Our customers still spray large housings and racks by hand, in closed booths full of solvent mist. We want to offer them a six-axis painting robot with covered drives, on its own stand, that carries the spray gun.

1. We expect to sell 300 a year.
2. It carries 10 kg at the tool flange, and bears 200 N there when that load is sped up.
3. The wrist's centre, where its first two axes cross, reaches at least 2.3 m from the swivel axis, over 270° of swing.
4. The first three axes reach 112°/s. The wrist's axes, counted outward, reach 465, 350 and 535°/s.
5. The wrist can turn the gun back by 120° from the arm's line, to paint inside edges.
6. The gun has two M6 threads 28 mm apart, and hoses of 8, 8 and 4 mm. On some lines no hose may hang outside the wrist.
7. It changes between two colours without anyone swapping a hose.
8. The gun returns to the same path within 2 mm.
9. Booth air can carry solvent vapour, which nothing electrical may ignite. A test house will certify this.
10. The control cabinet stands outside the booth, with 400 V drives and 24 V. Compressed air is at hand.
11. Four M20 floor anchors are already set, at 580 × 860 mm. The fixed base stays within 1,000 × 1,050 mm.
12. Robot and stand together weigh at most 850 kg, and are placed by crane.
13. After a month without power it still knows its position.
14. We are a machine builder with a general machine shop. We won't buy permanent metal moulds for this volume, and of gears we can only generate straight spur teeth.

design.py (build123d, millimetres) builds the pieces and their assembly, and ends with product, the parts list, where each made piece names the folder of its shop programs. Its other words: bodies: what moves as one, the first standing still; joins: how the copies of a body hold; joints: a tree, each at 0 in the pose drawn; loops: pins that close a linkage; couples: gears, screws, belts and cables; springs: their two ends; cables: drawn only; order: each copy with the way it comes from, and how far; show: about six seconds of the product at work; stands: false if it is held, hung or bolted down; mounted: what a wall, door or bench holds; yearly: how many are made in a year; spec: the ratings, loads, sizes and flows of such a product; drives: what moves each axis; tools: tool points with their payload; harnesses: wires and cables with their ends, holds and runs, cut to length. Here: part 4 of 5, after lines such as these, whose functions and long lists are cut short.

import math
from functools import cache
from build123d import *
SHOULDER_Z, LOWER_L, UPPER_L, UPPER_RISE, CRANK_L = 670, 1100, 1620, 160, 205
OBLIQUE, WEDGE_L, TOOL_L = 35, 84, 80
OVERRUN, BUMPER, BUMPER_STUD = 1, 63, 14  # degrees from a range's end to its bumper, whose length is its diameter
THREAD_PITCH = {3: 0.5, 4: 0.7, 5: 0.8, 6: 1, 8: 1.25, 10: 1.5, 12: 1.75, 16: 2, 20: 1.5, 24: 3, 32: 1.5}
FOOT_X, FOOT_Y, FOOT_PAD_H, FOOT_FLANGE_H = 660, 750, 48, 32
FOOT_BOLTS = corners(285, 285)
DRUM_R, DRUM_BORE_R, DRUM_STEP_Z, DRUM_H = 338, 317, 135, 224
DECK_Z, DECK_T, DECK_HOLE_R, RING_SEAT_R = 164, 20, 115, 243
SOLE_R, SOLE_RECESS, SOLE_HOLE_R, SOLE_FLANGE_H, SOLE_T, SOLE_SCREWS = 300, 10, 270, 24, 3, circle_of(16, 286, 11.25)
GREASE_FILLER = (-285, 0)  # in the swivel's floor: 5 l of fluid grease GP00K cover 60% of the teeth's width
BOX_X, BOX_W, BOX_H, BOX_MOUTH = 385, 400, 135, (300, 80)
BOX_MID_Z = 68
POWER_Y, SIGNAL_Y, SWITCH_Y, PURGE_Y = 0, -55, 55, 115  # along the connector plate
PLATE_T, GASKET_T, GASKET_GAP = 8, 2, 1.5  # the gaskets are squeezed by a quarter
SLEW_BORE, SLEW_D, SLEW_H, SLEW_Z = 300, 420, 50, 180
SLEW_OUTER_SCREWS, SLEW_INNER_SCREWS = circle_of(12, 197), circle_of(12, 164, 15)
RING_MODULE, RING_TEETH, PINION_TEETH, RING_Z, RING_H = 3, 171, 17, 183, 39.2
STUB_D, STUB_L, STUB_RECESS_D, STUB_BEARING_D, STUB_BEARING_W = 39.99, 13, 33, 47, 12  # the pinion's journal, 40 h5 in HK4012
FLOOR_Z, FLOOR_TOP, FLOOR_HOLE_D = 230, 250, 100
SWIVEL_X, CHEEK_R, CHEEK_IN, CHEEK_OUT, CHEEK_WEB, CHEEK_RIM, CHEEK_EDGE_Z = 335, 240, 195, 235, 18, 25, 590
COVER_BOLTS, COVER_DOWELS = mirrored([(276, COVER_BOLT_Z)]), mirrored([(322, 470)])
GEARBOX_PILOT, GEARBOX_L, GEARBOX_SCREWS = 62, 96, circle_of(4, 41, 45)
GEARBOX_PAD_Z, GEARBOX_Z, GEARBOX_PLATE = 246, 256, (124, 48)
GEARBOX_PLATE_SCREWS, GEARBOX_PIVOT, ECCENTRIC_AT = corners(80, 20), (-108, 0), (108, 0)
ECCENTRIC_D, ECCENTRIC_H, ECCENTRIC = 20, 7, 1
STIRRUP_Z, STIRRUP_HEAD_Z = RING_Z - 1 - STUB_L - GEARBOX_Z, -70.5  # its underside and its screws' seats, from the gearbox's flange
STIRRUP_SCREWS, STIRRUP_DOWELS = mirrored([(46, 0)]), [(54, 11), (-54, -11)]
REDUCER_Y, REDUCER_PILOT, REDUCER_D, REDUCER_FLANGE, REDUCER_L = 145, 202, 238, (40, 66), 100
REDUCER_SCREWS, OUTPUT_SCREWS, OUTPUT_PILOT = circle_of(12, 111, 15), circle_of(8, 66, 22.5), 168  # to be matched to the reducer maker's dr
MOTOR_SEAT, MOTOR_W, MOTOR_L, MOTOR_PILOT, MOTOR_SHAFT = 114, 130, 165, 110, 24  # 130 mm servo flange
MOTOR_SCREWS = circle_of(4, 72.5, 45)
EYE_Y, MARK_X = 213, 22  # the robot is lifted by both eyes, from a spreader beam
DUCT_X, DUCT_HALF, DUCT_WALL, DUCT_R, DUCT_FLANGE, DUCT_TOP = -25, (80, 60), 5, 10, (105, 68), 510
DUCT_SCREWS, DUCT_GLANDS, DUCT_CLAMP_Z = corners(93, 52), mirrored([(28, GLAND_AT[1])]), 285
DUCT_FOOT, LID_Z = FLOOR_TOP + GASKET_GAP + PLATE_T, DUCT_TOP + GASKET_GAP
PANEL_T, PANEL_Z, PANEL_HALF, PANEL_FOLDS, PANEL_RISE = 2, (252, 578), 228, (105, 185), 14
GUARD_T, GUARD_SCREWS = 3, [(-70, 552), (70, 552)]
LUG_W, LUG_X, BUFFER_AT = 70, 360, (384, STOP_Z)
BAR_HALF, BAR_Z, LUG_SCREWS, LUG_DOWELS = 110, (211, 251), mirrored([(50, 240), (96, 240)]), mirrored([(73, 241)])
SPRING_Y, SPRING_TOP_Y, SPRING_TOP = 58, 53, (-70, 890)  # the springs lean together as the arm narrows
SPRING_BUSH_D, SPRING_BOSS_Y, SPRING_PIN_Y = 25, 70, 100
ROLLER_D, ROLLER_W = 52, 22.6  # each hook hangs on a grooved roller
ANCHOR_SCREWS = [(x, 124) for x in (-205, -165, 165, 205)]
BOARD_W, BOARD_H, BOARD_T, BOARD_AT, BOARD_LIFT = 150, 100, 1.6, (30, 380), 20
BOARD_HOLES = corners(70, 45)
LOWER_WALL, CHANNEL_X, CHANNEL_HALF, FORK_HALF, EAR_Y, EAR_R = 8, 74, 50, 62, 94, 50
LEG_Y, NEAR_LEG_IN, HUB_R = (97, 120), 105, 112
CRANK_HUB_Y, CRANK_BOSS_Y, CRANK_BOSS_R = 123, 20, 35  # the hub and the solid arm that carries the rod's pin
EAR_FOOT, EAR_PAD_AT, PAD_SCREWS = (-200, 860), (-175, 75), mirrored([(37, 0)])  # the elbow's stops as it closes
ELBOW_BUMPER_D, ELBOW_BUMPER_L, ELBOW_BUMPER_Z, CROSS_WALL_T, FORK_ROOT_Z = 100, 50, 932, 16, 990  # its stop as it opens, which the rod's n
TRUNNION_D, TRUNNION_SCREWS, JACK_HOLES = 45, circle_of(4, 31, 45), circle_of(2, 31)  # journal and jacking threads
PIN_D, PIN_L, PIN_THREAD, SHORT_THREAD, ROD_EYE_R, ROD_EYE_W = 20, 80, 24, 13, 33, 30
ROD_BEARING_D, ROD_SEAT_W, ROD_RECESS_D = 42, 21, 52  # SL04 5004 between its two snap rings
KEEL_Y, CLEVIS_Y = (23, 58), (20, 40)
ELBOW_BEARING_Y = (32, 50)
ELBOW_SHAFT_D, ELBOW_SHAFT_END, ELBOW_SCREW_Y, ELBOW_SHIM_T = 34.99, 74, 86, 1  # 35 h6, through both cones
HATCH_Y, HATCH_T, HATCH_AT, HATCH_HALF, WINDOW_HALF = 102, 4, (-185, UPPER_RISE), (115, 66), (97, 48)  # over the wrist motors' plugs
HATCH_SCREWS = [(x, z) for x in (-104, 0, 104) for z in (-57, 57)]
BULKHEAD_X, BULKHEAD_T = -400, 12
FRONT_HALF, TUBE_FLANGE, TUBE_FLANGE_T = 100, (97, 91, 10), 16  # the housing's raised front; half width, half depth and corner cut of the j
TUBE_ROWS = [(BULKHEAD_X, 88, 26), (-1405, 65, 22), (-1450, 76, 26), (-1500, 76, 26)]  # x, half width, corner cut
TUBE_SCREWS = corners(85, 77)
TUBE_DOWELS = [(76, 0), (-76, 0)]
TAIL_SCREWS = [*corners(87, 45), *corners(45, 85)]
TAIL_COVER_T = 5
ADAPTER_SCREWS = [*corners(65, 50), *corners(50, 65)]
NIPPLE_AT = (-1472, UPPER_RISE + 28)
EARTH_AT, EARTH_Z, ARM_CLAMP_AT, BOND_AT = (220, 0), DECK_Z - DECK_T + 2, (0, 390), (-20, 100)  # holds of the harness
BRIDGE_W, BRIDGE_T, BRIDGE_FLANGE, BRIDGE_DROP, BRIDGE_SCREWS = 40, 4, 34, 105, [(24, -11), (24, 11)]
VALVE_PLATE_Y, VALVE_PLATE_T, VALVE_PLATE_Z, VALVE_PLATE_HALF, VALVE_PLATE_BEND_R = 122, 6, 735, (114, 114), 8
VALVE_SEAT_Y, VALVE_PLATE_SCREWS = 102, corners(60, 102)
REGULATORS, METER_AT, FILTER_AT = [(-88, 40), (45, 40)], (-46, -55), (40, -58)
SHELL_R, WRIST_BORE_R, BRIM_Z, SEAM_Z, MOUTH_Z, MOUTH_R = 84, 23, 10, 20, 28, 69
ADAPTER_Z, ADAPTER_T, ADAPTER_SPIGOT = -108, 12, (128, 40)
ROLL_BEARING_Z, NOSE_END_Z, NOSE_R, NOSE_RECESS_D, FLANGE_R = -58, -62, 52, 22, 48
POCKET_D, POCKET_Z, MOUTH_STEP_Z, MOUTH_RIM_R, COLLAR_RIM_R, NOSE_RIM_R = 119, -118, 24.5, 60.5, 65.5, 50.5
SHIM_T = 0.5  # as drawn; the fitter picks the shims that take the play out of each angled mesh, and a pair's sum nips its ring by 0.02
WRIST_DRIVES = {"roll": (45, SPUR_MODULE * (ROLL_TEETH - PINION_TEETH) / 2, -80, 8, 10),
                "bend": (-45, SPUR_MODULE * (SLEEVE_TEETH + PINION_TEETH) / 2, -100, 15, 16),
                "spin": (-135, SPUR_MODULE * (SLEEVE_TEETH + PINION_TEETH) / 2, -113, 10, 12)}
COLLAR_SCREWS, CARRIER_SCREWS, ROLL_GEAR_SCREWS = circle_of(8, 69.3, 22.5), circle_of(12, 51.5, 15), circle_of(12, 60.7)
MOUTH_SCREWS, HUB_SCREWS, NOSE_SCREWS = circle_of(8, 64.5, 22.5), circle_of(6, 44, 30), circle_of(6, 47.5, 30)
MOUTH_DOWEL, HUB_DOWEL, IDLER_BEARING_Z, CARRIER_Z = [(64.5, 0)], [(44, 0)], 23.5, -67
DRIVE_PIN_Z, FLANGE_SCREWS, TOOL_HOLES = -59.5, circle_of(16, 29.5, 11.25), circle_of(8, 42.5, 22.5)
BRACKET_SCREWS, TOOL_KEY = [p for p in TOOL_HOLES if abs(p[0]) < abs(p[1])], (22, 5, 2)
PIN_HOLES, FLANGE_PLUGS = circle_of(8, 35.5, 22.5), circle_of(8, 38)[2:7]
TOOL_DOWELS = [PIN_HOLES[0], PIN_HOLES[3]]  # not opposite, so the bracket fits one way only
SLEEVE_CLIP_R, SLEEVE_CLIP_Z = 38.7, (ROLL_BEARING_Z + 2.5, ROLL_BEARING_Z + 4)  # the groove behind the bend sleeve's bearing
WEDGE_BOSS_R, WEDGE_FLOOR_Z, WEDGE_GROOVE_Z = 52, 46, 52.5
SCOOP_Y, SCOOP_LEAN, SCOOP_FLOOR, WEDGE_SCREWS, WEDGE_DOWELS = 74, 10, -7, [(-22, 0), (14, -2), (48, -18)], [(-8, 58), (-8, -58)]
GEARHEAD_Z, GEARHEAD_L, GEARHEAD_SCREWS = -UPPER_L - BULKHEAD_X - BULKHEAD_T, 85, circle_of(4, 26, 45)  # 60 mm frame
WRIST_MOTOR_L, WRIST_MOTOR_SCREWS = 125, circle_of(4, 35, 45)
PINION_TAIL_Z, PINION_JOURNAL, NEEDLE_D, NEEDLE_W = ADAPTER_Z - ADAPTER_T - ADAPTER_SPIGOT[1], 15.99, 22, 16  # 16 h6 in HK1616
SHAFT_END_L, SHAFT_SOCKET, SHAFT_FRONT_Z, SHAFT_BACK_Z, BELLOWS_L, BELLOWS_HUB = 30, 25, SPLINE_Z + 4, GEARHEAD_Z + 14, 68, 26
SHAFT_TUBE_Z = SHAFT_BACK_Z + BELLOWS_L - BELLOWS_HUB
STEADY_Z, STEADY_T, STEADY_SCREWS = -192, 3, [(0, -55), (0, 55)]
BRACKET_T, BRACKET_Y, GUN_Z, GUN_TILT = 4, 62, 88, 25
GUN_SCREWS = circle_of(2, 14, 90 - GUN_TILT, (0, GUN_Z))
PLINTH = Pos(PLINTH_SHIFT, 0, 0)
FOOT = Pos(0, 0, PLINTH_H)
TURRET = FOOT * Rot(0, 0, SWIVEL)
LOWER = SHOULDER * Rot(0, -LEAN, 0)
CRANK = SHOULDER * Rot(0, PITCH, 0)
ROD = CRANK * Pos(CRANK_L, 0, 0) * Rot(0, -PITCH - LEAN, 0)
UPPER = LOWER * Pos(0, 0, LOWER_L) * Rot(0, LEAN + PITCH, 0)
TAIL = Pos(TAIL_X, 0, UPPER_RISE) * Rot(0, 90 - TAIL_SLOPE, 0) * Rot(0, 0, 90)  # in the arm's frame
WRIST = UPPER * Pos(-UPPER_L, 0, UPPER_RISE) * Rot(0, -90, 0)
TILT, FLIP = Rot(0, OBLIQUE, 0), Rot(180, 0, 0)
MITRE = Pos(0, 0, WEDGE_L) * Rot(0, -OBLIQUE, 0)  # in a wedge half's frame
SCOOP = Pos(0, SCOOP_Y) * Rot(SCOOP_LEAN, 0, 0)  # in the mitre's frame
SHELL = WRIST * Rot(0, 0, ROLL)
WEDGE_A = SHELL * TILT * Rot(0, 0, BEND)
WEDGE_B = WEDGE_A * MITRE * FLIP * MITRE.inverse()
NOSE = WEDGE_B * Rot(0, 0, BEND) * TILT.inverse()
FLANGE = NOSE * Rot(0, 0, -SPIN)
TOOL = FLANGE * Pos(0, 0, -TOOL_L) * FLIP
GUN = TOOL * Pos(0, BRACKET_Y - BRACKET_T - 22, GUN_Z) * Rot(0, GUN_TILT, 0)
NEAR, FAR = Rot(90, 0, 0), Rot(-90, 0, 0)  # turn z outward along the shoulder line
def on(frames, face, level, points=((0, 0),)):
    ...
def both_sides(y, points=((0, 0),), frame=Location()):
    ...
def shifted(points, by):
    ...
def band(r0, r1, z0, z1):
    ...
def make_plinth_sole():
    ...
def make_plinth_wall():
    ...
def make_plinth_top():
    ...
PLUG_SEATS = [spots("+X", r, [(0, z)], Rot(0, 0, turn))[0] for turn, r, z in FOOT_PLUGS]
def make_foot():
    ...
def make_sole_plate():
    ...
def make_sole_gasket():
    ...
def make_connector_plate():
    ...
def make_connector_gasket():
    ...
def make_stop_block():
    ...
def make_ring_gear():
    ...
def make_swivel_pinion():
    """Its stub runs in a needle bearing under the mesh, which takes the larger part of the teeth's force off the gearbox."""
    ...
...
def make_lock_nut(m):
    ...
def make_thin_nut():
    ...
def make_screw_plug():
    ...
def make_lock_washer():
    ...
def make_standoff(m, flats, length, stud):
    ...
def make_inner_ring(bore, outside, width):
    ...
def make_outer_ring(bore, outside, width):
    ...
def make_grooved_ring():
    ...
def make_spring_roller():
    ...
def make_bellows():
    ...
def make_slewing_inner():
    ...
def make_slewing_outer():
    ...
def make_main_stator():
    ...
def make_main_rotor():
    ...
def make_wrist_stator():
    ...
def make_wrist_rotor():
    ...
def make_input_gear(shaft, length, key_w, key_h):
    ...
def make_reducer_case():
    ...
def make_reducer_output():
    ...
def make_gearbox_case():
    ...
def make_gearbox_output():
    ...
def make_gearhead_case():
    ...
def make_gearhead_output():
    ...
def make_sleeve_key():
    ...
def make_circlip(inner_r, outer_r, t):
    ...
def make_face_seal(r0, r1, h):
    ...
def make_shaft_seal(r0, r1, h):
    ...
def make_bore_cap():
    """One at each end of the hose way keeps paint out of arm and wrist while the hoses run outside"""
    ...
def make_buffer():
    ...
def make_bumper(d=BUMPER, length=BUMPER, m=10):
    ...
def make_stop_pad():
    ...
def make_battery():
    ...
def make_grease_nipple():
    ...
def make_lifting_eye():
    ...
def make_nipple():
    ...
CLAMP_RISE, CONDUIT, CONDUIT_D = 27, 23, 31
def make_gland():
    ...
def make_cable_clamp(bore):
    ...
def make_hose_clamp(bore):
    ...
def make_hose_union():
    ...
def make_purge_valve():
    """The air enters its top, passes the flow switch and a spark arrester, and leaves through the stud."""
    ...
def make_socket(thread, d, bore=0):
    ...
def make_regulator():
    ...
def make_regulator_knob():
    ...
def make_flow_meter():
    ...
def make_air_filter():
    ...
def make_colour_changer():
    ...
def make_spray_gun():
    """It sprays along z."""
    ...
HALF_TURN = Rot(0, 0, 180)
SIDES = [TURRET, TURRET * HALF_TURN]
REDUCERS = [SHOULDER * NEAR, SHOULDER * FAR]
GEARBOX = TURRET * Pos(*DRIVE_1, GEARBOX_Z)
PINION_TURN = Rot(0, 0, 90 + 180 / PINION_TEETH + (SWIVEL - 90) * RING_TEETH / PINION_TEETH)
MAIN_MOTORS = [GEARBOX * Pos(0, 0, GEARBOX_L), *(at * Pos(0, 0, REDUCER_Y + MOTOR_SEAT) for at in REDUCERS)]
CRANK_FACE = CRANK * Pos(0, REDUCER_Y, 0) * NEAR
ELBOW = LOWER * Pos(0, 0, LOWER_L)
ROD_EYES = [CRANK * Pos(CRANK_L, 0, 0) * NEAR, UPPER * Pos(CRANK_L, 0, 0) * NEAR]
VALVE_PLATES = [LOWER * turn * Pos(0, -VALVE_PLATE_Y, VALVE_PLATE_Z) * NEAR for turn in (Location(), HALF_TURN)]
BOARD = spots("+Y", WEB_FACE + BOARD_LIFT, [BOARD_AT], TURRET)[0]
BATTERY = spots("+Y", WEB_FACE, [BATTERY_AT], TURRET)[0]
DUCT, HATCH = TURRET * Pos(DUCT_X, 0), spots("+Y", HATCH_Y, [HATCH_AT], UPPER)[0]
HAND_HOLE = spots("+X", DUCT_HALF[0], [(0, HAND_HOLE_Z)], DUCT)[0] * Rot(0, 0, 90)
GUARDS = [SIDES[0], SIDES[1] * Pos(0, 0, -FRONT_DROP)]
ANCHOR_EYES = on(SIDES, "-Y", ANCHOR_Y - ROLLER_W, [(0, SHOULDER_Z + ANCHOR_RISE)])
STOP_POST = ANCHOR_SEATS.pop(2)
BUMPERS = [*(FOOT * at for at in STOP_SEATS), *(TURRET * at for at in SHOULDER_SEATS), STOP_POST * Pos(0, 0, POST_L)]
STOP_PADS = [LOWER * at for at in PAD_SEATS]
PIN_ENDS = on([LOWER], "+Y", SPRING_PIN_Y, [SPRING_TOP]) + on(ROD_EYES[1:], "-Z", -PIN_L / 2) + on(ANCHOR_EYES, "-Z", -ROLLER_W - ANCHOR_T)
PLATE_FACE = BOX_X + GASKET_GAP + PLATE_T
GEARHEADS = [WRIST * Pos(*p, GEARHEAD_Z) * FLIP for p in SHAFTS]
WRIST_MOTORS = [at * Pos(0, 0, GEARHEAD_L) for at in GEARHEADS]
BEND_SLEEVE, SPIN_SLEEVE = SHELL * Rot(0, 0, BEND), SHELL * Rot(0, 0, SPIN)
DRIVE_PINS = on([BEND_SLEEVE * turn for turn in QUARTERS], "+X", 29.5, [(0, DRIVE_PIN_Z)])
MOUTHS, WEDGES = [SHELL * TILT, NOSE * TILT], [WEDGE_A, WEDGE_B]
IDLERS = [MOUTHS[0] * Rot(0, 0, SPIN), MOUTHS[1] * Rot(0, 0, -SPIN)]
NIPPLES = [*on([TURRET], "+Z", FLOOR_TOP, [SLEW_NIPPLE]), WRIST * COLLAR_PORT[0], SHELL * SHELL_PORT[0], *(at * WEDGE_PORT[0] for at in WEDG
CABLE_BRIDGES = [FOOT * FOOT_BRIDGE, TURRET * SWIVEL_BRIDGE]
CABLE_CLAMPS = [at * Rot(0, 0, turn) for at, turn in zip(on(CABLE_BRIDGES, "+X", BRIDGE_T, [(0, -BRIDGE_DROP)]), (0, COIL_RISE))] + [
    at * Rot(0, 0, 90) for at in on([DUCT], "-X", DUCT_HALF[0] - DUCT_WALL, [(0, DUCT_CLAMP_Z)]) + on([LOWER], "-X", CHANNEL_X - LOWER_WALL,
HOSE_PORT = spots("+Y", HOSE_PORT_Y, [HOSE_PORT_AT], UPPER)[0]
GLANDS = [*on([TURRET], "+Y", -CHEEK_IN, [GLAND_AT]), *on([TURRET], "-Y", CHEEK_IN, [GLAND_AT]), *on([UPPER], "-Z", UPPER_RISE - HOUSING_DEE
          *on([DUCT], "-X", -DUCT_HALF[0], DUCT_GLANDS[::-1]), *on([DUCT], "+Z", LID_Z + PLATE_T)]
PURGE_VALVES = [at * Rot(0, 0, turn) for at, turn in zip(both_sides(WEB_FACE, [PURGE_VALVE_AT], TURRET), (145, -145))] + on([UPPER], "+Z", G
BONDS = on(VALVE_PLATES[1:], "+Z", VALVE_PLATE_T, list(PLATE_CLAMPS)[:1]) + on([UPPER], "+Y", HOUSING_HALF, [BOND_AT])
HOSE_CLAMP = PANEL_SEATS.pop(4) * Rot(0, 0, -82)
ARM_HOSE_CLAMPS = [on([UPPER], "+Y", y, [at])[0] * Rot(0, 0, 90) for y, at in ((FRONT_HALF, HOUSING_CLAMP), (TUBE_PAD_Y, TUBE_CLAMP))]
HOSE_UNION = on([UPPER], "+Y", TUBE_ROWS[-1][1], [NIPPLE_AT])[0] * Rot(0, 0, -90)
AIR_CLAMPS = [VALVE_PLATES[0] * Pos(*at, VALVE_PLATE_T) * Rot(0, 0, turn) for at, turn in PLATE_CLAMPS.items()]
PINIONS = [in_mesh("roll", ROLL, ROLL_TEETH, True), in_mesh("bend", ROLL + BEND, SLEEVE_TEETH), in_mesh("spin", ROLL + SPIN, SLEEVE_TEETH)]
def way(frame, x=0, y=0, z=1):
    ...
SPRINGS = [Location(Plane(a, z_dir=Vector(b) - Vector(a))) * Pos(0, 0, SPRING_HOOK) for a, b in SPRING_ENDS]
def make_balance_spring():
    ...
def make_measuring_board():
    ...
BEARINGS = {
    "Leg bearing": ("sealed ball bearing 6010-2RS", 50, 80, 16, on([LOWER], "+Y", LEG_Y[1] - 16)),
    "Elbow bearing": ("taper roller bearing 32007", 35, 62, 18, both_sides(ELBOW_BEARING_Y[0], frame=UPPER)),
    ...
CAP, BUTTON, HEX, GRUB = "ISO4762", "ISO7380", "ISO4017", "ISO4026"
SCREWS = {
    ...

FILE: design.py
    "Crank screw": (CAP, 12, 30, on([CRANK_FACE], "+Z", REDUCER_Y - CRANK_HUB_Y - 12, OUTPUT_SCREWS)),
    "Arm screw": (CAP, 12, 60, on([LOWER], "+Y", 2.5 - NEAR_LEG_IN, OUTPUT_SCREWS)),
    "Clamp screw": (BUTTON, 6, 16, on([LOWER], "+X", CHANNEL_X, [ARM_CLAMP_AT]) + on([DUCT], "+X", DUCT_HALF[0], [(0, DUCT_CLAMP_Z)])),
    "Pad screw": (BUTTON, 6, 12, on(STOP_PADS, "+Z", 3, PAD_SCREWS)),
    "Bridge clamp screw": (BUTTON, 6, 12, on(CABLE_BRIDGES, "-X", 0, [(0, -BRIDGE_DROP)])),
    "Elbow screw": (CAP, 16, 40, on([ELBOW * FAR], "+Z", ELBOW_SCREW_Y)),
    "Trunnion screw": (CAP, 6, 16, on([ELBOW * NEAR, ELBOW * FAR], "+Z", EAR_Y + 4, TRUNNION_SCREWS)),

    "Valve plate screw": (CAP, 6, 16, on(VALVE_PLATES, "+Z", VALVE_PLATE_T, VALVE_PLATE_SCREWS)),
    "Valve screw": (CAP, 5, 12, on(VALVE_PLATES[:1], "+Z", VALVE_PLATE_T + 5, VALVE_SCREWS) + on(VALVE_PLATES[1:], "+Z", VALVE_PLATE_T + 5, VALVE_SCREWS[:2])),
    "Tube screw": (CAP, 8, 45, on([UPPER], "-X", BULKHEAD_X - TUBE_FLANGE_T, shifted(TUBE_SCREWS, (0, UPPER_RISE)))),
    "Hatch screw": (BUTTON, 6, 16, on([HATCH], "+Z", GASKET_GAP + HATCH_T, HATCH_SCREWS)),
    "Bonding screw": (CAP, 6, 8, on(BONDS, "+Z", 0.7)),
    "Tail screw": (CAP, 6, 16, on([UPPER * TAIL], "+Z", GASKET_GAP + TAIL_COVER_T, TAIL_SCREWS)),
    "Gearhead screw": (CAP, 5, 16, on(GEARHEADS, "-Z", 5 - BULKHEAD_T, GEARHEAD_SCREWS)),
    "Wrist motor screw": (CAP, 4, 16, on(WRIST_MOTORS, "+Z", 7, WRIST_MOTOR_SCREWS)),
    "Steady screw": (BUTTON, 6, 12, on([WRIST], "+Z", STEADY_Z + STEADY_T, STEADY_SCREWS)),
    "Adapter screw": (CAP, 6, 25, on([WRIST], "+Z", ADAPTER_Z, ADAPTER_SCREWS)),
    "Collar screw": (CAP, 4, 70, on([WRIST], "-Z", ADAPTER_Z - ADAPTER_T + 7, COLLAR_SCREWS)),
    "Carrier screw": (CAP, 3, 16, on([SHELL], "-Z", CARRIER_Z + 1, CARRIER_SCREWS)),
    "Roll gear screw": (CAP, 3, 18, on([SHELL], "-Z", WRIST_DRIVES["roll"][2], ROLL_GEAR_SCREWS)),
    "Coupling screw": (CAP, 3, 14, on(MOUTHS, "+Z", MOUTH_Z + 4, MOUTH_SCREWS)),
    "Hub screw": (CAP, 4, 20, on(WEDGES, "+Z", WEDGE_FLOOR_Z, HUB_SCREWS)),
    "Wedge screw": (CAP, 5, 20, on([wedge * MITRE * SCOOP for wedge in WEDGES], "-Z", SCOOP_FLOOR, WEDGE_SCREWS)),
    "Nose screw": (CAP, 3, 10, on([NOSE], "-Z", NOSE_END_Z - 3.5, NOSE_SCREWS)),
    "Flange screw": (CAP, 4, 16, on([FLANGE], "-Z", 4.2 - TOOL_L, FLANGE_SCREWS)),
    "Flange plug": (GRUB, 5, 5, on([FLANGE], "-Z", -TOOL_L, FLANGE_PLUGS)),
    "Bracket screw": (CAP, 6, 12, on([TOOL], "+Z", BRACKET_T, BRACKET_SCREWS)),
    "Gun screw": (CAP, 6, 12, on([TOOL], "+Y", BRACKET_Y, GUN_SCREWS)),
}


def each(places, piece):
    return [place * piece for place in places]


def screws(name):
    return each(SCREWS[name][3], make_screw(*SCREWS[name][:3]))


def inner(name):
    return each(BEARINGS[name][4], make_inner_ring(*BEARINGS[name][1:4]))


def outer(name):
    return each(BEARINGS[name][4], make_outer_ring(*BEARINGS[name][1:4]))


if __name__ == "__main__":
    assembly = Compound(children=[
        PLINTH * make_plinth_sole(),  # Plinth sole-1
        *each([PLINTH, PLINTH * HALF_TURN], make_plinth_wall()),  # Plinth wall
        PLINTH * FOOT * make_plinth_top(),  # Plinth top-1
        FOOT * make_foot(),  # Foot-1
        FOOT * Pos(0, 0, SOLE_RECESS) * make_sole_gasket(),  # Sole gasket-1
        FOOT * Pos(0, 0, SOLE_RECESS - GASKET_GAP) * make_sole_plate(),  # Sole plate-1
        *each([FOOT * at for at in PLUG_SEATS] + on([TURRET], "+Z", FLOOR_TOP, [GREASE_FILLER]), make_screw_plug()),  # Foot plug
        *each(on([FOOT], "+Z", FOOT_PAD_H, FOOT_BOLTS), plain(band(12.5, 22, 0, 4))),  # Foot washer
        FOOT * Pos(0, 0, SLEW_Z) * make_slewing_outer(),  # Slewing outer-1
        TURRET * Pos(0, 0, SLEW_Z) * make_slewing_inner(),  # Slewing inner-1
        FOOT * Pos(0, 0, RING_Z) * make_ring_gear(),  # Ring gear-1
        FOOT * Pos(0, 0, DRUM_H) * make_face_seal(DRUM_BORE_R + 2, DRUM_BORE_R + 11, FLOOR_Z - DRUM_H),  # Swivel seal-1
        FOOT * make_stop_block(),  # Stop block-1
        *each(BUMPERS, make_bumper()),  # Bumper
        FOOT * Pos(BOX_X, 0, 0) * make_connector_gasket(),  # Connector gasket-1
        FOOT * Pos(BOX_X + GASKET_GAP, 0, 0) * make_connector_plate(),  # Connector plate-1
        *each(on([FOOT], "+X", PLATE_FACE, [(POWER_Y, BOX_MID_Z)]), make_socket(32, 40)),  # Power socket
        *each(on([FOOT], "+X", PLATE_FACE, [(SIGNAL_Y, BOX_MID_Z)]), make_socket(20, 23)),  # Signal socket
        *each(on([FOOT], "+X", PLATE_FACE, [(SWITCH_Y, BOX_MID_Z)]), make_socket(20, 23)),  # Switch socket
        *each(on([FOOT], "+X", PLATE_FACE, [(PURGE_Y, BOX_MID_Z)]), make_socket(20, 22, 10)),  # Purge inlet
        *each(PURGE_VALVES, make_purge_valve()),  # Purge valve
        *each(on([FOOT], "-Z", EARTH_Z, [EARTH_AT]) + BONDS, make_lock_washer()),  # Earth lock washer
        TURRET * make_swivel_frame(),  # Swivel frame-1
        *each(on([TURRET], "+Z", FLOOR_TOP, SLEW_INNER_SCREWS), plain(band(6.5, 10, 0, 2))),  # Slewing washer
        *each(NIPPLES, make_grease_nipple()),  # Grease nipple
        GEARBOX * make_gearbox_plate(),  # Gearbox plate-1
        *each(on([GEARBOX], "-Z", 0, [GEARBOX_PIVOT]), plain(band(0, 4, 0, 24), 0.5)),  # Pivot dowel
        *each(on([GEARBOX], "+Z", 0, GEARBOX_PLATE_SCREWS), plain(band(5.25, 10, 0, 2))),  # Plate washer
        GEARBOX * Pos(*ECCENTRIC_AT) * Pos(ECCENTRIC, 0, 0) * make_eccentric_ring(),  # Eccentric ring-1
        GEARBOX * make_gearbox_case(),  # Gearbox case-1
        GEARBOX * PINION_TURN * make_gearbox_output(),  # Gearbox output-1
        MAIN_MOTORS[0] * make_input_gear(MOTOR_SHAFT, 50, 8, 3),  # Gearbox sun-1
        GEARBOX * Pos(0, 0, RING_Z - 1 - GEARBOX_Z) * PINION_TURN * make_swivel_pinion(),  # Swivel pinion-1
        GEARBOX * Pos(0, 0, RING_Z - 4 - GEARBOX_Z) * plain(band(4.2, 16, 0, 3)),  # Pinion washer-1
        GEARBOX * make_pinion_bracket(),  # Pinion bracket-1
        GEARBOX * Pos(0, 0, STIRRUP_Z) * plain(band(20.005, STUB_BEARING_D / 2, 0, STUB_BEARING_W), 0.5),  # Stub bearing-1
        *each(on([GEARBOX], "-Z", -1, STIRRUP_DOWELS), plain(band(0, 3, 0, 20), 0.5)),  # Bracket dowel
        *each(MAIN_MOTORS, make_main_stator()),  # Main stator
        *each(MAIN_MOTORS, make_main_rotor()),  # Main rotor
        *each(on(REDUCERS, "+Z", REDUCER_Y), make_reducer_case()),  # Reducer case
        *each(on([LOWER * NEAR, CRANK * FAR], "+Z", REDUCER_Y), make_reducer_output()),  # Reducer output
        *each(MAIN_MOTORS[1:], make_input_gear(MOTOR_SHAFT, 50, 8, 3)),  # Reducer input
        *each(on(REDUCERS, "+Z", REDUCER_Y), make_motor_flange()),  # Motor flange
        TURRET * make_stop_bar(),  # Stop bar-1
        *each(on([TURRET], "+X", SWIVEL_X - 20, LUG_DOWELS), plain(band(0, 4, 0, 40), 0.5)),  # Stop dowel
        TURRET * make_stop_lug(),  # Stop lug-1
        *each(both_sides(LUG_W / 2, [BUFFER_AT], TURRET), make_buffer()),  # Buffer
        *each(SIDES, make_spring_anchor()),  # Spring anchor
        *each(ANCHOR_EYES, make_anchor_pin()),  # Anchor pin
        *each(on(PIN_ENDS[2:], "+Z", 3), make_thin_nut()),  # Anchor nut
        *each(on(ANCHOR_EYES, "+Z", -ROLLER_W / 2) + both_sides(SPRING_TOP_Y, [SPRING_TOP], LOWER), make_spring_roller()),  # Spring roller
        STOP_POST * make_stop_post(),  # Stop post-1
        *each(CABLE_BRIDGES, make_cable_bridge()),  # Cable bridge
        DUCT * make_duct(),  # Duct-1
        *each([DUCT * Pos(0, 0, z - PLATE_T) for z in (DUCT_FOOT, DUCT_TOP)], make_duct_flange()),  # Duct flange
        *each([DUCT * Pos(0, 0, z) for z in (FLOOR_TOP, DUCT_TOP)], make_duct_gasket()),  # Duct gasket
        DUCT * Pos(0, 0, LID_Z) * make_duct_lid(),  # Duct lid-1
        HAND_HOLE * make_duct_cover_gasket(),  # Duct cover gasket-1
        HAND_HOLE * Pos(0, 0, GASKET_GAP) * make_duct_cover(),  # Duct cover-1
        *each(on([DUCT], "-Z", DUCT_TOP - PLATE_T, DUCT_SCREWS), make_lock_nut(6)),  # Lid nut
        *each(GLANDS, make_gland()),  # Gland
        *each(on([BOARD], "+Z", -BOARD_LIFT, BOARD_HOLES), make_standoff(4, 7, BOARD_LIFT, 8)),  # Board standoff
        BOARD * make_measuring_board(),  # Measuring board-1
        BATTERY * make_battery(),  # Battery-1
        *each(on(SIDES, "-Y", 14 - CHEEK_OUT, COVER_DOWELS), plain(band(0, 4, 0, 30), 0.8)),  # Cover dowel
        *each(SIDES, make_cover_gasket()),  # Cover gasket
        *each(SIDES, make_skirt_seal()),  # Skirt seal
        *each(SIDES, make_side_cover()),  # Side cover
        SIDES[0] * make_panel(),  # Panel-1
        SIDES[1] * make_front_panel(),  # Front panel-1
        *each(GUARDS, make_splash_guard()),  # Splash guard
        *each(on(GUARDS, "-X", SWIVEL_X + PANEL_RISE - GUARD_T, GUARD_SCREWS), make_lock_nut(6)),  # Guard nut
        *each(on(SIDES, "+Z", SHOULDER_Z + CHEEK_R + 2, [(0, -EYE_Y)]), make_lifting_eye()),  # Lifting eye
        LOWER * make_vertical_arm(),  # Vertical arm-1
        *each(on([LOWER], "+Y", -NEAR_LEG_IN, OUTPUT_SCREWS), plain(band(6.5, 12, 0, 2.5))),  # Arm washer
        *each(SPRINGS, make_balance_spring()),  # Balance spring
        *each(on([LOWER], "-Y", -SPRING_PIN_Y, [SPRING_TOP]), make_spring_pin()),  # Spring pin
        *each(on([LOWER], "+Y", 0, [SPRING_TOP]), make_spring_spacer()),  # Spring spacer
        *each(both_sides(0, [SPRING_TOP], LOWER), make_spring_bush()),  # Spring bush
        *each(PIN_ENDS, plain(band(8.5, 15, 0, 3))),  # Pin washer
        *each(on(PIN_ENDS[:2], "+Z", 3), make_lock_nut(16)),  # Pin nut
        *each(STOP_PADS, make_stop_pad()),  # Stop pad
        LOWER * ELBOW_BUMPER_SEAT * make_bumper(ELBOW_BUMPER_D, ELBOW_BUMPER_L, 12),  # Elbow bumper-1
        *each(CABLE_CLAMPS[:3], make_cable_clamp(27)),  # Bridge clamp
        *each(CABLE_CLAMPS[3:], make_cable_clamp(CONDUIT_D)),  # Arm clamp
        ELBOW * NEAR * make_elbow_shaft(),  # Elbow shaft-1
        ELBOW * FAR * make_trunnion(),  # Trunnion-1
        ELBOW * FAR * make_elbow_spacer(),  # Elbow spacer-1
        ELBOW * FAR * Pos(0, 0, ELBOW_BEARING_Y[0] - ELBOW_SHIM_T) * plain(band(17.55, 22.45, 0, ELBOW_SHIM_T)),  # Elbow shim-1
        *each(both_sides(ELBOW_BEARING_Y[1] + 1, frame=UPPER), make_shaft_seal(ELBOW_PILOT_R, 31, 7)),  # Elbow seal
        *each(on(VALVE_PLATES, "+Z", VALVE_SEAT_Y - VALVE_PLATE_Y, VALVE_PLATE_SCREWS), make_standoff(6, 13, VALVE_PLATE_Y - VALVE_SEAT_Y, 8)),  # Plate standoff
        *each(VALVE_PLATES, make_valve_plate()),  # Valve plate
        *each(on(VALVE_PLATES[:1], "+Z", VALVE_PLATE_T, REGULATORS), make_regulator()),  # Regulator
        *each(on(VALVE_PLATES[:1], "+Z", VALVE_PLATE_T, REGULATORS), make_regulator_knob()),  # Regulator knob
        VALVE_PLATES[0] * Pos(*METER_AT, VALVE_PLATE_T) * make_flow_meter(),  # Flow meter-1
        VALVE_PLATES[0] * Pos(*FILTER_AT, VALVE_PLATE_T) * make_air_filter(),  # Air filter-1
        VALVE_PLATES[1] * Pos(*REGULATORS[0], VALVE_PLATE_T) * make_colour_changer(),  # Colour changer-1
        CRANK_FACE * make_crank(),  # Crank-1
        ROD * make_rod(),  # Rod-1
        *each(on([eye * turn for eye in ROD_EYES for turn in (Location(), FLIP)], "+Z", ROD_SEAT_W / 2), make_circlip(20.1, 22.4, 1.75)),  # Rod circlip
        *each(on(ROD_EYES[:1], "+Z", CLEVIS_Y[0]) + on(ROD_EYES[1:], "+Z", PIN_L / 2), make_rod_pin()),  # Rod pin
        *each([eye * turn for eye in ROD_EYES for turn in (Location(), FLIP)], make_rod_spacer()),  # Rod spacer
        UPPER * make_arm_housing(),  # Arm housing-1
        HATCH * make_hatch_gasket(),  # Hatch gasket-1
        HATCH * make_hatch(),  # Hatch-1
        UPPER * TAIL * make_tail_gasket(),  # Tail gasket-1
        UPPER * TAIL * make_tail_cover(),  # Tail cover-1
        UPPER * make_arm_tube(),  # Arm tube-1
        *each(on([UPPER], "+X", BULKHEAD_X - 16, shifted(TUBE_DOWELS, (0, UPPER_RISE))), plain(band(0, 4, 0, 40), 0.5)),  # Tube dowel
        *each(on([WRIST], "+Z", ADAPTER_Z - 21, ADAPTER_DOWELS), plain(band(0, 2.5, 0, 20), 0.4)),  # Adapter dowel
        *each(on([UPPER], "-Y", -TUBE_ROWS[-1][1], [NIPPLE_AT]), make_nipple()),  # Breather
        HOSE_CLAMP * make_hose_clamp(25),  # Hose clamp-1
        HOSE_UNION * make_hose_union(),  # Hose union-1
        AIR_CLAMPS[0] * make_hose_clamp(9),  # Air clamp-1
        *each(AIR_CLAMPS[1:] + ARM_HOSE_CLAMPS, make_hose_clamp(17)),  # Twin clamp
        WRIST * make_bulkhead(),  # Bulkhead-1
        *each(GEARHEADS[:1], make_gearhead_case()),  # Roll gearhead case
        *each(GEARHEADS[1:2], make_gearhead_case()),  # Bend gearhead case
        *each(GEARHEADS[2:], make_gearhead_case()),  # Spin gearhead case
        *each(on(PINIONS[:1], "-Z", GEARHEAD_Z), make_gearhead_output()),  # Roll gearhead output
        *each(on(PINIONS[1:2], "-Z", GEARHEAD_Z), make_gearhead_output()),  # Bend gearhead output
        *each(on(PINIONS[2:], "-Z", GEARHEAD_Z), make_gearhead_output()),  # Spin gearhead output
        WRIST_MOTORS[0] * make_input_gear(14, 30, 5, 2),  # Roll gearhead sun-1
        WRIST_MOTORS[1] * make_input_gear(14, 30, 5, 2),  # Bend gearhead sun-1
        WRIST_MOTORS[2] * make_input_gear(14, 30, 5, 2),  # Spin gearhead sun-1
        *each(WRIST_MOTORS, make_wrist_stator()),  # Wrist stator
        *each(WRIST_MOTORS, make_wrist_rotor()),  # Wrist rotor
        *each(on(PINIONS, "+Z", SHAFT_BACK_Z), make_bellows()),  # Bellows coupling
        *each(on(PINIONS, "+Z", SHAFT_TUBE_Z), make_shaft_tube()),  # Shaft tube
        *each(on(PINIONS, "-Z", SHAFT_FRONT_Z), make_shaft_end()),  # Shaft end
        WRIST * make_steady_plate(),  # Steady plate-1
        WRIST * make_adapter_plate(),  # Adapter plate-1
        PINIONS[0] * make_roll_pinion(),  # Roll pinion-1
        PINIONS[1] * make_bend_pinion(),  # Bend pinion-1
        PINIONS[2] * make_spin_pinion(),  # Spin pinion-1
        *each(on(PINIONS, "-Z", PINION_TAIL_Z - 1.05), make_circlip(7.6, 9.8, 1)),  # Pinion circlip
        *each(on(PINIONS, "+Z", POCKET_Z + 0.05) + on(PINIONS, "-Z", PINION_TAIL_Z - 0.05), plain([(8.1, 0), (13, 0), (13, 0.95), (8.9, 0.95), (8.1, 0.15)])),  # Pinion thrust washer
        *each(on(PINIONS, "-Z", POCKET_Z) + on(PINIONS, "+Z", PINION_TAIL_Z), plain(band(8.01, NEEDLE_D / 2, 0, NEEDLE_W), 0.5)),  # Pinion bearing
        WRIST * make_collar(),  # Collar-1
        *each(on([WRIST], "+Z", ADAPTER_Z - 9, COLLAR_DOWELS), plain(band(0, 2, 0, 16), 0.3)),  # Collar dowel
        WRIST * make_collar_cap(),  # Collar cap-1
        WRIST * Pos(0, 0, ROLL_BEARING_Z + 11) * make_shaft_seal(58, 62, 4),  # Roll seal-1
        SHELL * make_first_shell(),  # First shell-1
        SHELL * make_seal_track(),  # Seal track-1
        *each([SHELL * Pos(0, 0, ROLL_BEARING_Z + z) for z in (12, 4 - SHIM_T)], make_sleeve_shim()),  # Sleeve shim
        SHELL * make_gear_carrier(),  # Gear carrier-1
        SHELL * make_roll_gear(),  # Roll gear-1
        BEND_SLEEVE * make_bend_sleeve(),  # Bend sleeve-1
        BEND_SLEEVE * make_bend_gear(),  # Bend gear-1
        BEND_SLEEVE * Pos(0, 0, SLEEVE_CLIP_Z[1]) * FLIP * make_circlip(SLEEVE_CLIP_R, 43, 1.45),  # Bend circlip-1
        *each(DRIVE_PINS, plain(band(1.5, 2.5, 0, 10), 0.3)),  # Drive pin
        SPIN_SLEEVE * make_spin_sleeve(),  # Spin sleeve-1
        SPIN_SLEEVE * Pos(0, 0, -22) * make_spin_shim(),  # Spin shim-1
        SPIN_SLEEVE * make_spin_gear(),  # Spin gear-1
        SPIN_SLEEVE * Pos(0, 0, WRIST_DRIVES["bend"][2] - 1) * plain(band(27.6, 33, 0.05, 0.95)),  # Thrust washer-1
        *each(on([SPIN_SLEEVE], "+X", 27.5, [(0, WRIST_DRIVES["spin"][2] + WRIST_DRIVES["spin"][4] / 2)]), make_sleeve_key()),  # Sleeve key
        *each(on([SPIN_SLEEVE], "-Z", WRIST_DRIVES["spin"][2] - 0.05), make_circlip(26, 31, 2)),  # Sleeve circlip
        *each(on(MOUTHS, "+Z", MOUTH_Z), make_coupling_shim()),  # Coupling shim
        *each(on(MOUTHS, "+Z", MOUTH_STEP_Z - 5, MOUTH_DOWEL), plain(band(0, 1.5, 0, 10), 0.3)),  # Coupling dowel
        *each(MOUTHS, make_coupling_ring()),  # Coupling ring
        *each(on(MOUTHS, "+Z", SEAM_Z), make_face_seal(MOUTH_R, MOUTH_R + 6, 2.5)),  # Seam seal
        *each(WEDGES, make_wedge_half()),  # Wedge half
        *each(on([WEDGE_A * MITRE], "+Z", -7, WEDGE_DOWELS), plain(band(0, 2, 0, 14), 0.3)),  # Wedge dowel
        WEDGE_A * make_bend_hub(),  # Bend hub-1
        WEDGE_B * make_nose_hub(),  # Nose hub-1
        *each(on(WEDGES, "+Z", 25, HUB_DOWEL), plain(band(0, 2, 0, 14), 0.3)),  # Hub dowel
        *each([at * Pos(0, 0, z) for at in (*BEARINGS["Idler bearing"][4], FLANGE * Pos(0, 0, NOSE_END_Z)) for z in (-SHIM_T, 8)], make_ring_shim()),  # Ring shim
        *each(IDLERS, make_idler()),  # Idler
        *each(on(IDLERS, "+Z", IDLER_BEARING_Z + 8), make_circlip(28.5, 33, 2)),  # Idler circlip
        NOSE * make_nose(),  # Nose-1
        NOSE * make_nose_cap(),  # Nose cap-1
        NOSE * Pos(0, 0, NOSE_END_Z - 2.5) * FLIP * make_shaft_seal(38.5, 42.5, 4),  # Flange seal-1
        FLANGE * make_spindle(),  # Spindle-1

        *each([FLANGE * Pos(0, 0, -32), HOSE_PORT * FLIP], make_bore_cap()),  # Bore cap
        FLANGE * make_tool_flange(),  # Tool flange-1
        *each(on([FLANGE], "-Z", 6 - TOOL_L, TOOL_DOWELS), plain(band(0, 2, 0, 10), 0.3)),  # Tool dowel
        TOOL * make_gun_bracket(),  # Gun bracket-1
        GUN * make_spray_gun(),  # Spray gun-1
        *inner("Leg bearing"),  # Leg bearing inner
        *outer("Leg bearing"),  # Leg bearing outer
        *inner("Elbow bearing"),  # Elbow bearing inner
        *outer("Elbow bearing"),  # Elbow bearing outer
        *inner("Rod bearing"),  # Rod bearing inner
        *each(BEARINGS["Rod bearing"][4], make_grooved_ring()),  # Rod bearing outer
        *inner("Roll bearing"),  # Roll bearing inner
        *outer("Roll bearing"),  # Roll bearing outer
        *inner("Sleeve bearing"),  # Sleeve bearing inner
        *outer("Sleeve bearing"),  # Sleeve bearing outer
        *inner("Spin bearing"),  # Spin bearing inner
        *outer("Spin bearing"),  # Spin bearing outer
        *inner("Tail bearing"),  # Tail bearing inner
        *outer("Tail bearing"),  # Tail bearing outer
        *inner("Wedge bearing"),  # Wedge bearing inner
        *outer("Wedge bearing"),  # Wedge bearing outer
        *inner("Idler bearing"),  # Idler bearing inner
        *outer("Idler bearing"),  # Idler bearing outer
        *inner("Flange bearing"),  # Flange bearing inner
        *outer("Flange bearing"),  # Flange bearing outer
        *screws("Foot bolt"),  # Foot bolt
        *screws("Slewing outer screw"),  # Slewing outer screw
        *screws("Ring gear screw"),  # Ring gear screw
        *screws("Stop block screw"),  # Stop block screw
        *screws("Sole screw"),  # Sole screw
        *screws("Connector plate screw"),  # Connector plate screw
        *screws("Bridge screw"),  # Bridge screw
        *screws("Earth screw"),  # Earth screw
        *screws("Slewing inner screw"),  # Slewing inner screw
        *screws("Gearbox screw"),  # Gearbox screw
        *screws("Gearbox plate screw"),  # Gearbox plate screw
        *screws("Eccentric screw"),  # Eccentric screw
        *screws("Pinion screw"),  # Pinion screw
        *screws("Pinion bracket screw"),  # Pinion bracket screw
        *screws("Motor screw"),  # Motor screw
        *screws("Stop lug screw"),  # Stop lug screw
        *screws("Reducer screw"),  # Reducer screw
        *screws("Anchor screw"),  # Anchor screw
        *screws("Duct screw"),  # Duct screw
        *screws("Lid screw"),  # Lid screw
        *screws("Duct cover screw"),  # Duct cover screw
        *screws("Battery screw"),  # Battery screw
        *screws("Board screw"),  # Board screw
        *screws("Cover screw"),  # Cover screw
        *screws("Cover bolt"),  # Cover bolt
        *screws("Panel screw"),  # Panel screw
        *screws("Guard screw"),  # Guard screw
        *screws("Crank screw"),  # Crank screw
        *screws("Arm screw"),  # Arm screw
        *screws("Clamp screw"),  # Clamp screw
        *screws("Pad screw"),  # Pad screw
        *screws("Bridge clamp screw"),  # Bridge clamp screw
        *screws("Elbow screw"),  # Elbow screw
        *screws("Trunnion screw"),  # Trunnion screw
        *screws("Valve plate screw"),  # Valve plate screw
        *screws("Valve screw"),  # Valve screw
        *screws("Tube screw"),  # Tube screw
        *screws("Hatch screw"),  # Hatch screw
        *screws("Bonding screw"),  # Bonding screw
        *screws("Tail screw"),  # Tail screw
        *screws("Gearhead screw"),  # Gearhead screw
        *screws("Wrist motor screw"),  # Wrist motor screw
        *screws("Steady screw"),  # Steady screw
        *screws("Adapter screw"),  # Adapter screw
        *screws("Collar screw"),  # Collar screw
        *screws("Carrier screw"),  # Carrier screw
        *screws("Roll gear screw"),  # Roll gear screw
        *screws("Coupling screw"),  # Coupling screw
        *screws("Hub screw"),  # Hub screw
        *screws("Wedge screw"),  # Wedge screw
        *screws("Nose screw"),  # Nose screw
        *screws("Flange screw"),  # Flange screw
        *screws("Flange plug"),  # Flange plug
        *screws("Bracket screw"),  # Bracket screw
        *screws("Gun screw"),  # Gun screw
    ])

# ================================================================ product
ORANGE, BLACK, RED = "#f47b0c paint", "#141414 paint", "#96432a paint"
# The aluminium castings are heat-treated to T6 before they are machined, and 42CrMo4 is bought hardened and tempered
S235, IRON, CAST_AL, BAR_AL, GEAR_STEEL, C45 = "mild steel S235", "ductile iron", "aluminium A356", "aluminium 6061-T6", "alloy steel 42CrMo4", "steel C45"
WRIST_AXES = ("Roll", "Bend", "Spin")


def made(material, finish, *names, **more):
    return {name: {"folder": name.lower().replace(" ", "_"), "material": material, "finish": finish, **more} for name in names}


def bought(name, grams=None, finish="steel", material="steel", **more):
    return {"bought": name, "finish": finish, "material": material, **({"grams": grams} if grams else {}), **more}


def threads(m, z0, z1, points=((0, 0),), male=False):
    return [{"male": male, "d": m, "pitch": THREAD_PITCH[m], "from": [*p, z0], "to": [*p, z1]} for p in points]


def copies(name, *numbers):
    return [f"{name}-{n}" for n in numbers or range(1, len(SCREWS[name][3]) + 1)]


def one(*names, n=1):
    return [f"{name}-{n}" for name in names]


def two(*names):
    return one(*names) + one(*names, n=2)


def four(*names):
    return [copy for name in names for copy in copies(name, 1, 2, 3, 4)]


def share(name, k, parts):
    """The k-th of so many equal sets of a screw."""
    size = len(SCREWS[name][3]) // parts
    return copies(name)[k * size:(k + 1) * size]


def all_of(*names):
    return [copy for name in names for copy in copies(name)]


def put(names, frame, x, y, z):
    """A step of the order: the copies come in a straight line from that offset in the frame."""
    travel = math.hypot(x, y, z)
    return {"put": [names] if isinstance(names, str) else names, "from": way(frame, x / travel, y / travel, z / travel), "travel": travel}


def lead(names, frame, *moves):
    return {"put": [names] if isinstance(names, str) else names, "path": [way(frame, *move) for move in moves]}


def drive_in(name, k=0, parts=1, past=1):
    names = share(name, k, parts)
    return put(names, SCREWS[name][3][k * len(names)], 0, 0, SCREWS[name][2] + past)


def one_by_one(name):
    return [drive_in(name, k, len(SCREWS[name][3])) for k in range(len(SCREWS[name][3]))]


def cable_bridge(n):
    at = CABLE_BRIDGES[n - 1]
    return [put(f"Cable bridge-{n}", at, 0, 0, -DECK_Z), drive_in("Bridge screw", n - 1, 2, DECK_Z),
            lead(f"Bridge clamp-{n}", at, (10, 0, 0), (0, 0, -80)), lead(f"Bridge clamp screw-{n}", at, (-13, 0, 0), (0, BRIDGE_W, 0), (60, 0, 0), (0, 0, -80))]


def bearing(name, n=1):
    return one(name + " inner", name + " outer", n=n)


def group(name, *steps):
    return {"group": name, "steps": [{"put": [steps[0]]}, *steps[1:]]}


MAIN_MOTOR = "AC servomotor 2.2 kW 400 V 4.8 A, 7 N m, 3000 rpm, 130 flange, with 24 V brake, resolver and thermistor"
WRIST_MOTOR = "AC servomotor 400 W 400 V 1.3 A, 1.27 N m, 3000 rpm (5000 at most), 60 flange, with 24 V brake, resolver and thermistor"
REDUCER_RATIO, GEARBOX_RATIO = 156, 16
REDUCER, PLANETARY = "cycloidal reducer size 160, 1600 N m, 156:1, greased and sealed, with main bearings", "planetary gearbox 120, 16:1"
SLEWING = "crossed-roller slewing bearing 300 x 420 x 50"

PIECES = {
    **made(S235, RED, "Plinth sole", "Plinth wall", "Plinth top"),
    **made(IRON, BLACK, "Foot"),
    **made(IRON, BLACK, "Crank", threads=threads(16, REDUCER_Y - CRANK_BOSS_Y - 42, REDUCER_Y - CRANK_BOSS_Y - 68, [(CRANK_L, 0)])),
    **made(IRON, ORANGE, "Swivel frame", inside=BLACK, threads=threads(12, FLOOR_TOP, FLOOR_Z + 2, ANCHOR_SCREWS[2:3])),
    **made(CAST_AL, ORANGE, "Side cover", "Arm housing", "Arm tube"),
    **made(CAST_AL, BLACK, "Vertical arm", "Rod", "First shell", "Nose"),
    **made(S235, BLACK, "Connector plate", "Sole plate", "Splash guard", "Stop block", "Duct", "Duct flange", "Duct lid", "Duct cover"),
    **made(S235, ORANGE, "Panel", "Front panel", "Stop bar", "Stop lug"),
    **made("structural steel S355", ORANGE, "Spring anchor"),
    **made("structural steel S355", "steel", "Shaft tube", "Shaft end"),
    **made("rubber NBR", "black rubber", "Connector gasket", "Sole gasket", "Duct gasket", "Duct cover gasket", "Cover gasket", "Hatch gasket", "Tail gasket"),
    **made(BAR_AL, ORANGE, "Tail cover", "Hatch", "Bulkhead"),
    **made(BAR_AL, BLACK, "Collar", "Collar cap", "Wedge half", "Nose cap"),
    **made(BAR_AL, "aluminium", "Adapter plate", "Motor flange"),
    **made("aluminium 5052-H32", "aluminium", "Valve plate", "Steady plate"),
    **made(C45, "blackened steel", "Elbow shaft", "Trunnion", "Elbow spacer", "Gear carrier", "Gearbox plate", "Pinion bracket", "Eccentric ring"),
    **made(C45, "zinc steel", "Rod spacer", "Spring bush"),
    **made(S235, "zinc steel", "Spring spacer", "Cable bridge"),
    **made(C45, "zinc steel", "Stop post", threads=threads(12, -3, -26, male=True)),
    **made(GEAR_STEEL, "zinc steel", "Spring pin", "Anchor pin"),
    **made(GEAR_STEEL, "zinc steel", "Rod pin", threads=threads(16, -PIN_L - 3, -PIN_L - PIN_THREAD, male=True)),
    **made(GEAR_STEEL, "steel", "Ring gear", "Roll gear", "Bend sleeve", "Spin sleeve", "Bend hub", "Nose hub", "Idler", "Coupling ring", "Spindle", "Seal track"),
    **made("case-hardening steel 16MnCr5", "steel", "Swivel pinion", "Roll pinion", "Bend pinion", "Spin pinion", "Bend gear", "Spin gear"),
    **made("stainless steel 304", "stainless steel", "Tool flange", "Gun bracket", "Sleeve shim", "Spin shim", "Ring shim", "Coupling shim"),
    **made("spring steel", BLACK, "Balance spring"),
    **made("FR4", "green plastic", "Measuring board"),
    **{name: {"bought": f"{standard} M{m}x{length}", "finish": "zinc steel"} for name, (standard, m, length, _) in SCREWS.items()},
    **{f"{name} {ring}": bought(sold_as) for name, (sold_as, *_) in BEARINGS.items() for ring in ("inner", "outer")},
    "Slewing outer": bought(SLEWING, 12500),
    "Slewing inner": bought(SLEWING, 11000, threads=threads(12, SLEW_H, SLEW_H - 30, SLEW_INNER_SCREWS)),
    "Main stator": bought(MAIN_MOTOR, 6700, BLACK),
    "Main rotor": bought(MAIN_MOTOR, 2800),
    "Wrist stator": bought(WRIST_MOTOR, 1250, BLACK),
    "Wrist rotor": bought(WRIST_MOTOR, 450),
    "Reducer case": bought(REDUCER, 7600),
    "Reducer output": bought(REDUCER, 14100, threads=threads(12, 0, 24, OUTPUT_SCREWS)),
    "Reducer input": bought(REDUCER, 400),
    "Gearbox case": bought(PLANETARY, 5200, threads=threads(8, 0, 17, GEARBOX_SCREWS) + threads(8, GEARBOX_L, GEARBOX_L - 20, MOTOR_SCREWS)),
    "Gearbox output": bought(PLANETARY, 1500, threads=threads(8, RING_Z - GEARBOX_Z, RING_Z - GEARBOX_Z + 22)),
    "Gearbox sun": bought(PLANETARY, 400),
    **{f"{axis} gearhead {part}": bought(f"planetary gearbox 60, {WRIST_DRIVES[axis.lower()][3]}:1", grams, **more) for axis in WRIST_AXES for part, grams, more in (
        ("case", 680, {"threads": threads(5, 0, 12, GEARHEAD_SCREWS) + threads(4, GEARHEAD_L, GEARHEAD_L - 12, WRIST_MOTOR_SCREWS)}), ("output", 350, {}), ("sun", 60, {}))},
    "Foot washer": {"bought": "ISO7089 M24"},
    "Earth lock washer": bought("toothed lock washer DIN 6797 A 6.4", finish="zinc steel", material="spring steel"),
    "Pinion washer": bought("shaft end washer 8.4 x 32 x 3"),
    "Slewing washer": bought("hardened washer ISO 7092 13 x 20 x 2, 300 HV"),
    "Arm washer": {"bought": "ISO7089 M12"},
    "Pin nut": {"bought": "ISO7040 M16"},
    "Pin washer": {"bought": "ISO7089 M16"},
    "Plate washer": {"bought": "ISO7089 M10"},
    "Anchor nut": {"bought": "ISO4035 M16"},
    "Lid nut": {"bought": "ISO7040 M6"},
    "Guard nut": {"bought": "ISO7040 M6"},
    "Elbow shim": bought("shim ring DIN 988 35 x 45 x 1"),  # chosen at assembly, so that the clamped cones preload the taper rollers by 0.03
    **{f"{name} dowel": {"bought": f"ISO2338 {size}"} for name, size in (
        ("Pivot", "8x24"), ("Bracket", "6x20"), ("Stop", "8x40"), ("Cover", "8x30"), ("Tube", "8x40"), ("Adapter", "5x20"), ("Collar", "4x16"), ("Coupling", "3x10"), ("Hub", "4x14"), ("Wedge", "4x14"), ("Tool", "4x10"))},
    "Drive pin": bought("spring pin ISO 8752 5 x 10", material="spring steel"),
    "Pinion bearing": bought("drawn-cup needle roller bearing HK1616"),
    "Stub bearing": bought("drawn-cup needle roller bearing HK4012"),
    "Pinion thrust washer": bought("PTFE-faced bronze thrust washer 16 x 26", finish="bronze", material="phosphor bronze"),
    "Bellows coupling": bought("steel bellows coupling 56 x 68 with clamp hubs, 12 keyed and 20, 45 N m", 260, "aluminium", "aluminium"),
    "Spring roller": bought("sealed double-row ball track roller with a groove, 20 x 52 x 22.6"),
    "Sleeve key": bought("parallel key DIN 6885 B 4 x 4 x 12"),
    "Pinion circlip": bought("circlip DIN 471 16 x 1", material="spring steel", flexible=True),
    "Sleeve circlip": bought("circlip DIN 471 55 x 2", material="spring steel", flexible=True),
    "Bend circlip": bought("two-turn spiral circlip 80 x 1.5", material="spring steel", flexible=True),
    "Idler circlip": bought("two-turn spiral circlip 60 x 2", material="spring steel", flexible=True),
    "Rod circlip": bought("snap ring WRE 42", material="spring steel", flexible=True),
    "Thrust washer": bought("PTFE-faced bronze thrust washer 55 x 66", finish="bronze", material="phosphor bronze"),  # chosen at assembly for 0.1 of end play
    # The seal maker cuts the odd sizes to order. Lips are drawn as fitted; free, they stand a fifth higher
    "Elbow seal": bought("shaft lip seal 45 x 62 x 7", None, "black rubber", "rubber FKM"),
    "Swivel seal": bought("face lip seal 638 x 656 x 6", None, "black rubber", "rubber FKM"),
    "Seam seal": bought("face lip seal 138 x 150 x 2.5", None, "black rubber", "rubber FKM"),  # as stretched by 4% onto its seat
    "Roll seal": bought("shaft lip seal 116 x 124 x 4", None, "black rubber", "rubber FKM"),
    "Flange seal": bought("shaft lip seal 77 x 85 x 4", None, "black rubber", "rubber FKM"),
    "Bore cap": bought("sealing cap 46 x 7", None, "black rubber", "rubber FKM"),  # a steel cup under 1 of rubber, which is squeezed by 15%
    "Skirt seal": bought("self-adhesive closed-cell foam strip 12 x 12", None, "black rubber", "foam"),
    "Buffer": bought("polyurethane buffer 40 x 42 with M8 stud", 70, "#d8b410 plastic", "TPU", threads=threads(8, 0, -12, male=True)),
    "Bumper": bought("steel-faced polyurethane bumper 63 x 63 with M10 stud", 330, "black plastic", "TPU", threads=threads(10, 0, -BUMPER_STUD, male=True)),
    "Elbow bumper": bought("steel-faced polyurethane bumper 100 x 50 with M12 stud, 250 J at 25 kN", 780, "black plastic", "TPU", threads=threads(12, 0, -BUMPER_STUD, male=True)),
    "Stop pad": bought("polyurethane stop pad 60 x 24 x 12 on a steel plate", 70, "black plastic", "TPU"),
    "Foot plug": bought("screw plug DIN 906 M20 x 1.5", 20, "zinc steel", threads=threads(20, 0, -10, male=True)),
    "Grease nipple": bought("flush grease nipple DIN 3405 M6", 2, "blackened steel", threads=threads(6, 0, -5.5, male=True)),  # for silicone-free lithium grease KP2K
    "Lifting eye": bought("eye bolt DIN 580 M16", 280, "zinc steel", threads=threads(16, 0, -27, male=True)),
    "Breather": bought("breather nipple M6", 9, "zinc steel", threads=threads(6, 0, -6, male=True)),
    "Gland": bought("sealed conduit gland M32 x 1.5, for conduit 23", 110, "chrome", "brass", threads=threads(32, 0, -10, male=True)),
    **{name: bought(f"hinged cable clamp {bore} with M6 insert", 25, "black plastic", "PA6", threads=threads(6, 0, 12)) for name, bore in (("Bridge clamp", 27), ("Arm clamp", CONDUIT_D))},
    **{name: bought(f"hinged hose clamp {bore} with M6 stud", 15, "black plastic", "PA6", threads=threads(6, 0, -10, male=True))
       for name, bore in (("Hose clamp", 25), ("Air clamp", 9), ("Twin clamp", 17))},
    "Hose union": bought("three-way hose union, 8, 8 and 4, with M6 stud", 110, "stainless steel", "stainless steel 316", threads=threads(6, 0, -10, male=True)),
    "Purge valve": bought("purge exhaust valve: relief at 10 mbar, flow switch and two pressure switches 1 mbar, M20 x 1.5", 130, "chrome", "brass", threads=threads(20, 0, -12, male=True)),
    "Power socket": bought("potted power receptacle, 37 pins of 13 A, 500 V, with six screen tags", 190, "chrome", "brass", threads=threads(32, 0, -12, male=True)),
    "Signal socket": bought("potted signal receptacle M23, 6 pins", 60, "chrome", "brass", threads=threads(20, 0, -12, male=True)),
    "Switch socket": bought("potted signal receptacle M23, 19 pins", 60, "chrome", "brass", threads=threads(20, 0, -12, male=True)),
    "Purge inlet": bought("bulkhead air fitting M20 x 1.5 with a metering orifice", 50, "chrome", "brass", threads=threads(20, 0, -12, male=True)),
    "Battery": bought("potted lithium battery pack 10.8 V 7 Ah, intrinsically safe, with fuse and leads", 210, "black plastic", "ABS"),
    "Board standoff": bought("hexagon spacer M4 x 20, male and female", finish="zinc steel", threads=threads(4, 0, -8, male=True) + threads(4, BOARD_LIFT, BOARD_LIFT - 13)),
    "Plate standoff": bought("hexagon spacer M6 x 20, male and female", finish="zinc steel", threads=threads(6, 0, -8, male=True) + threads(6, 20, 7)),
    "Regulator": bought("precision air regulator G1/4, 0 to 8 bar", 620, "#9fdce8 paint", "aluminium"),
    "Regulator knob": bought("precision air regulator G1/4, 0 to 8 bar", 30, "black plastic", "PA6"),
    "Flow meter": bought("air flow meter G1/4", 650, "#e6e2e6 plastic", "aluminium"),
    "Air filter": bought("coalescing air filter G1/4", 900, "stainless steel", "stainless steel 316"),
    "Colour changer": bought("colour changer: 4 air-piloted valves, paint regulator and through-ways for air", 1800, "#e4e2cc plastic", "acetal (POM)"),
    "Spray gun": bought("automatic air spray gun, air-triggered", 750, "#4a4a50 paint", "stainless steel 304", threads=[
        {"male": False, "d": 6, "pitch": 1, "from": [0, 22, z], "to": [0, 11, z]} for z in (-14, 14)]),
}

SLEWING_WASHERS = copies("Slewing washer", *range(1, len(SLEW_INNER_SCREWS) + 1))
BODIES = {
    "foot": one("Foot"),
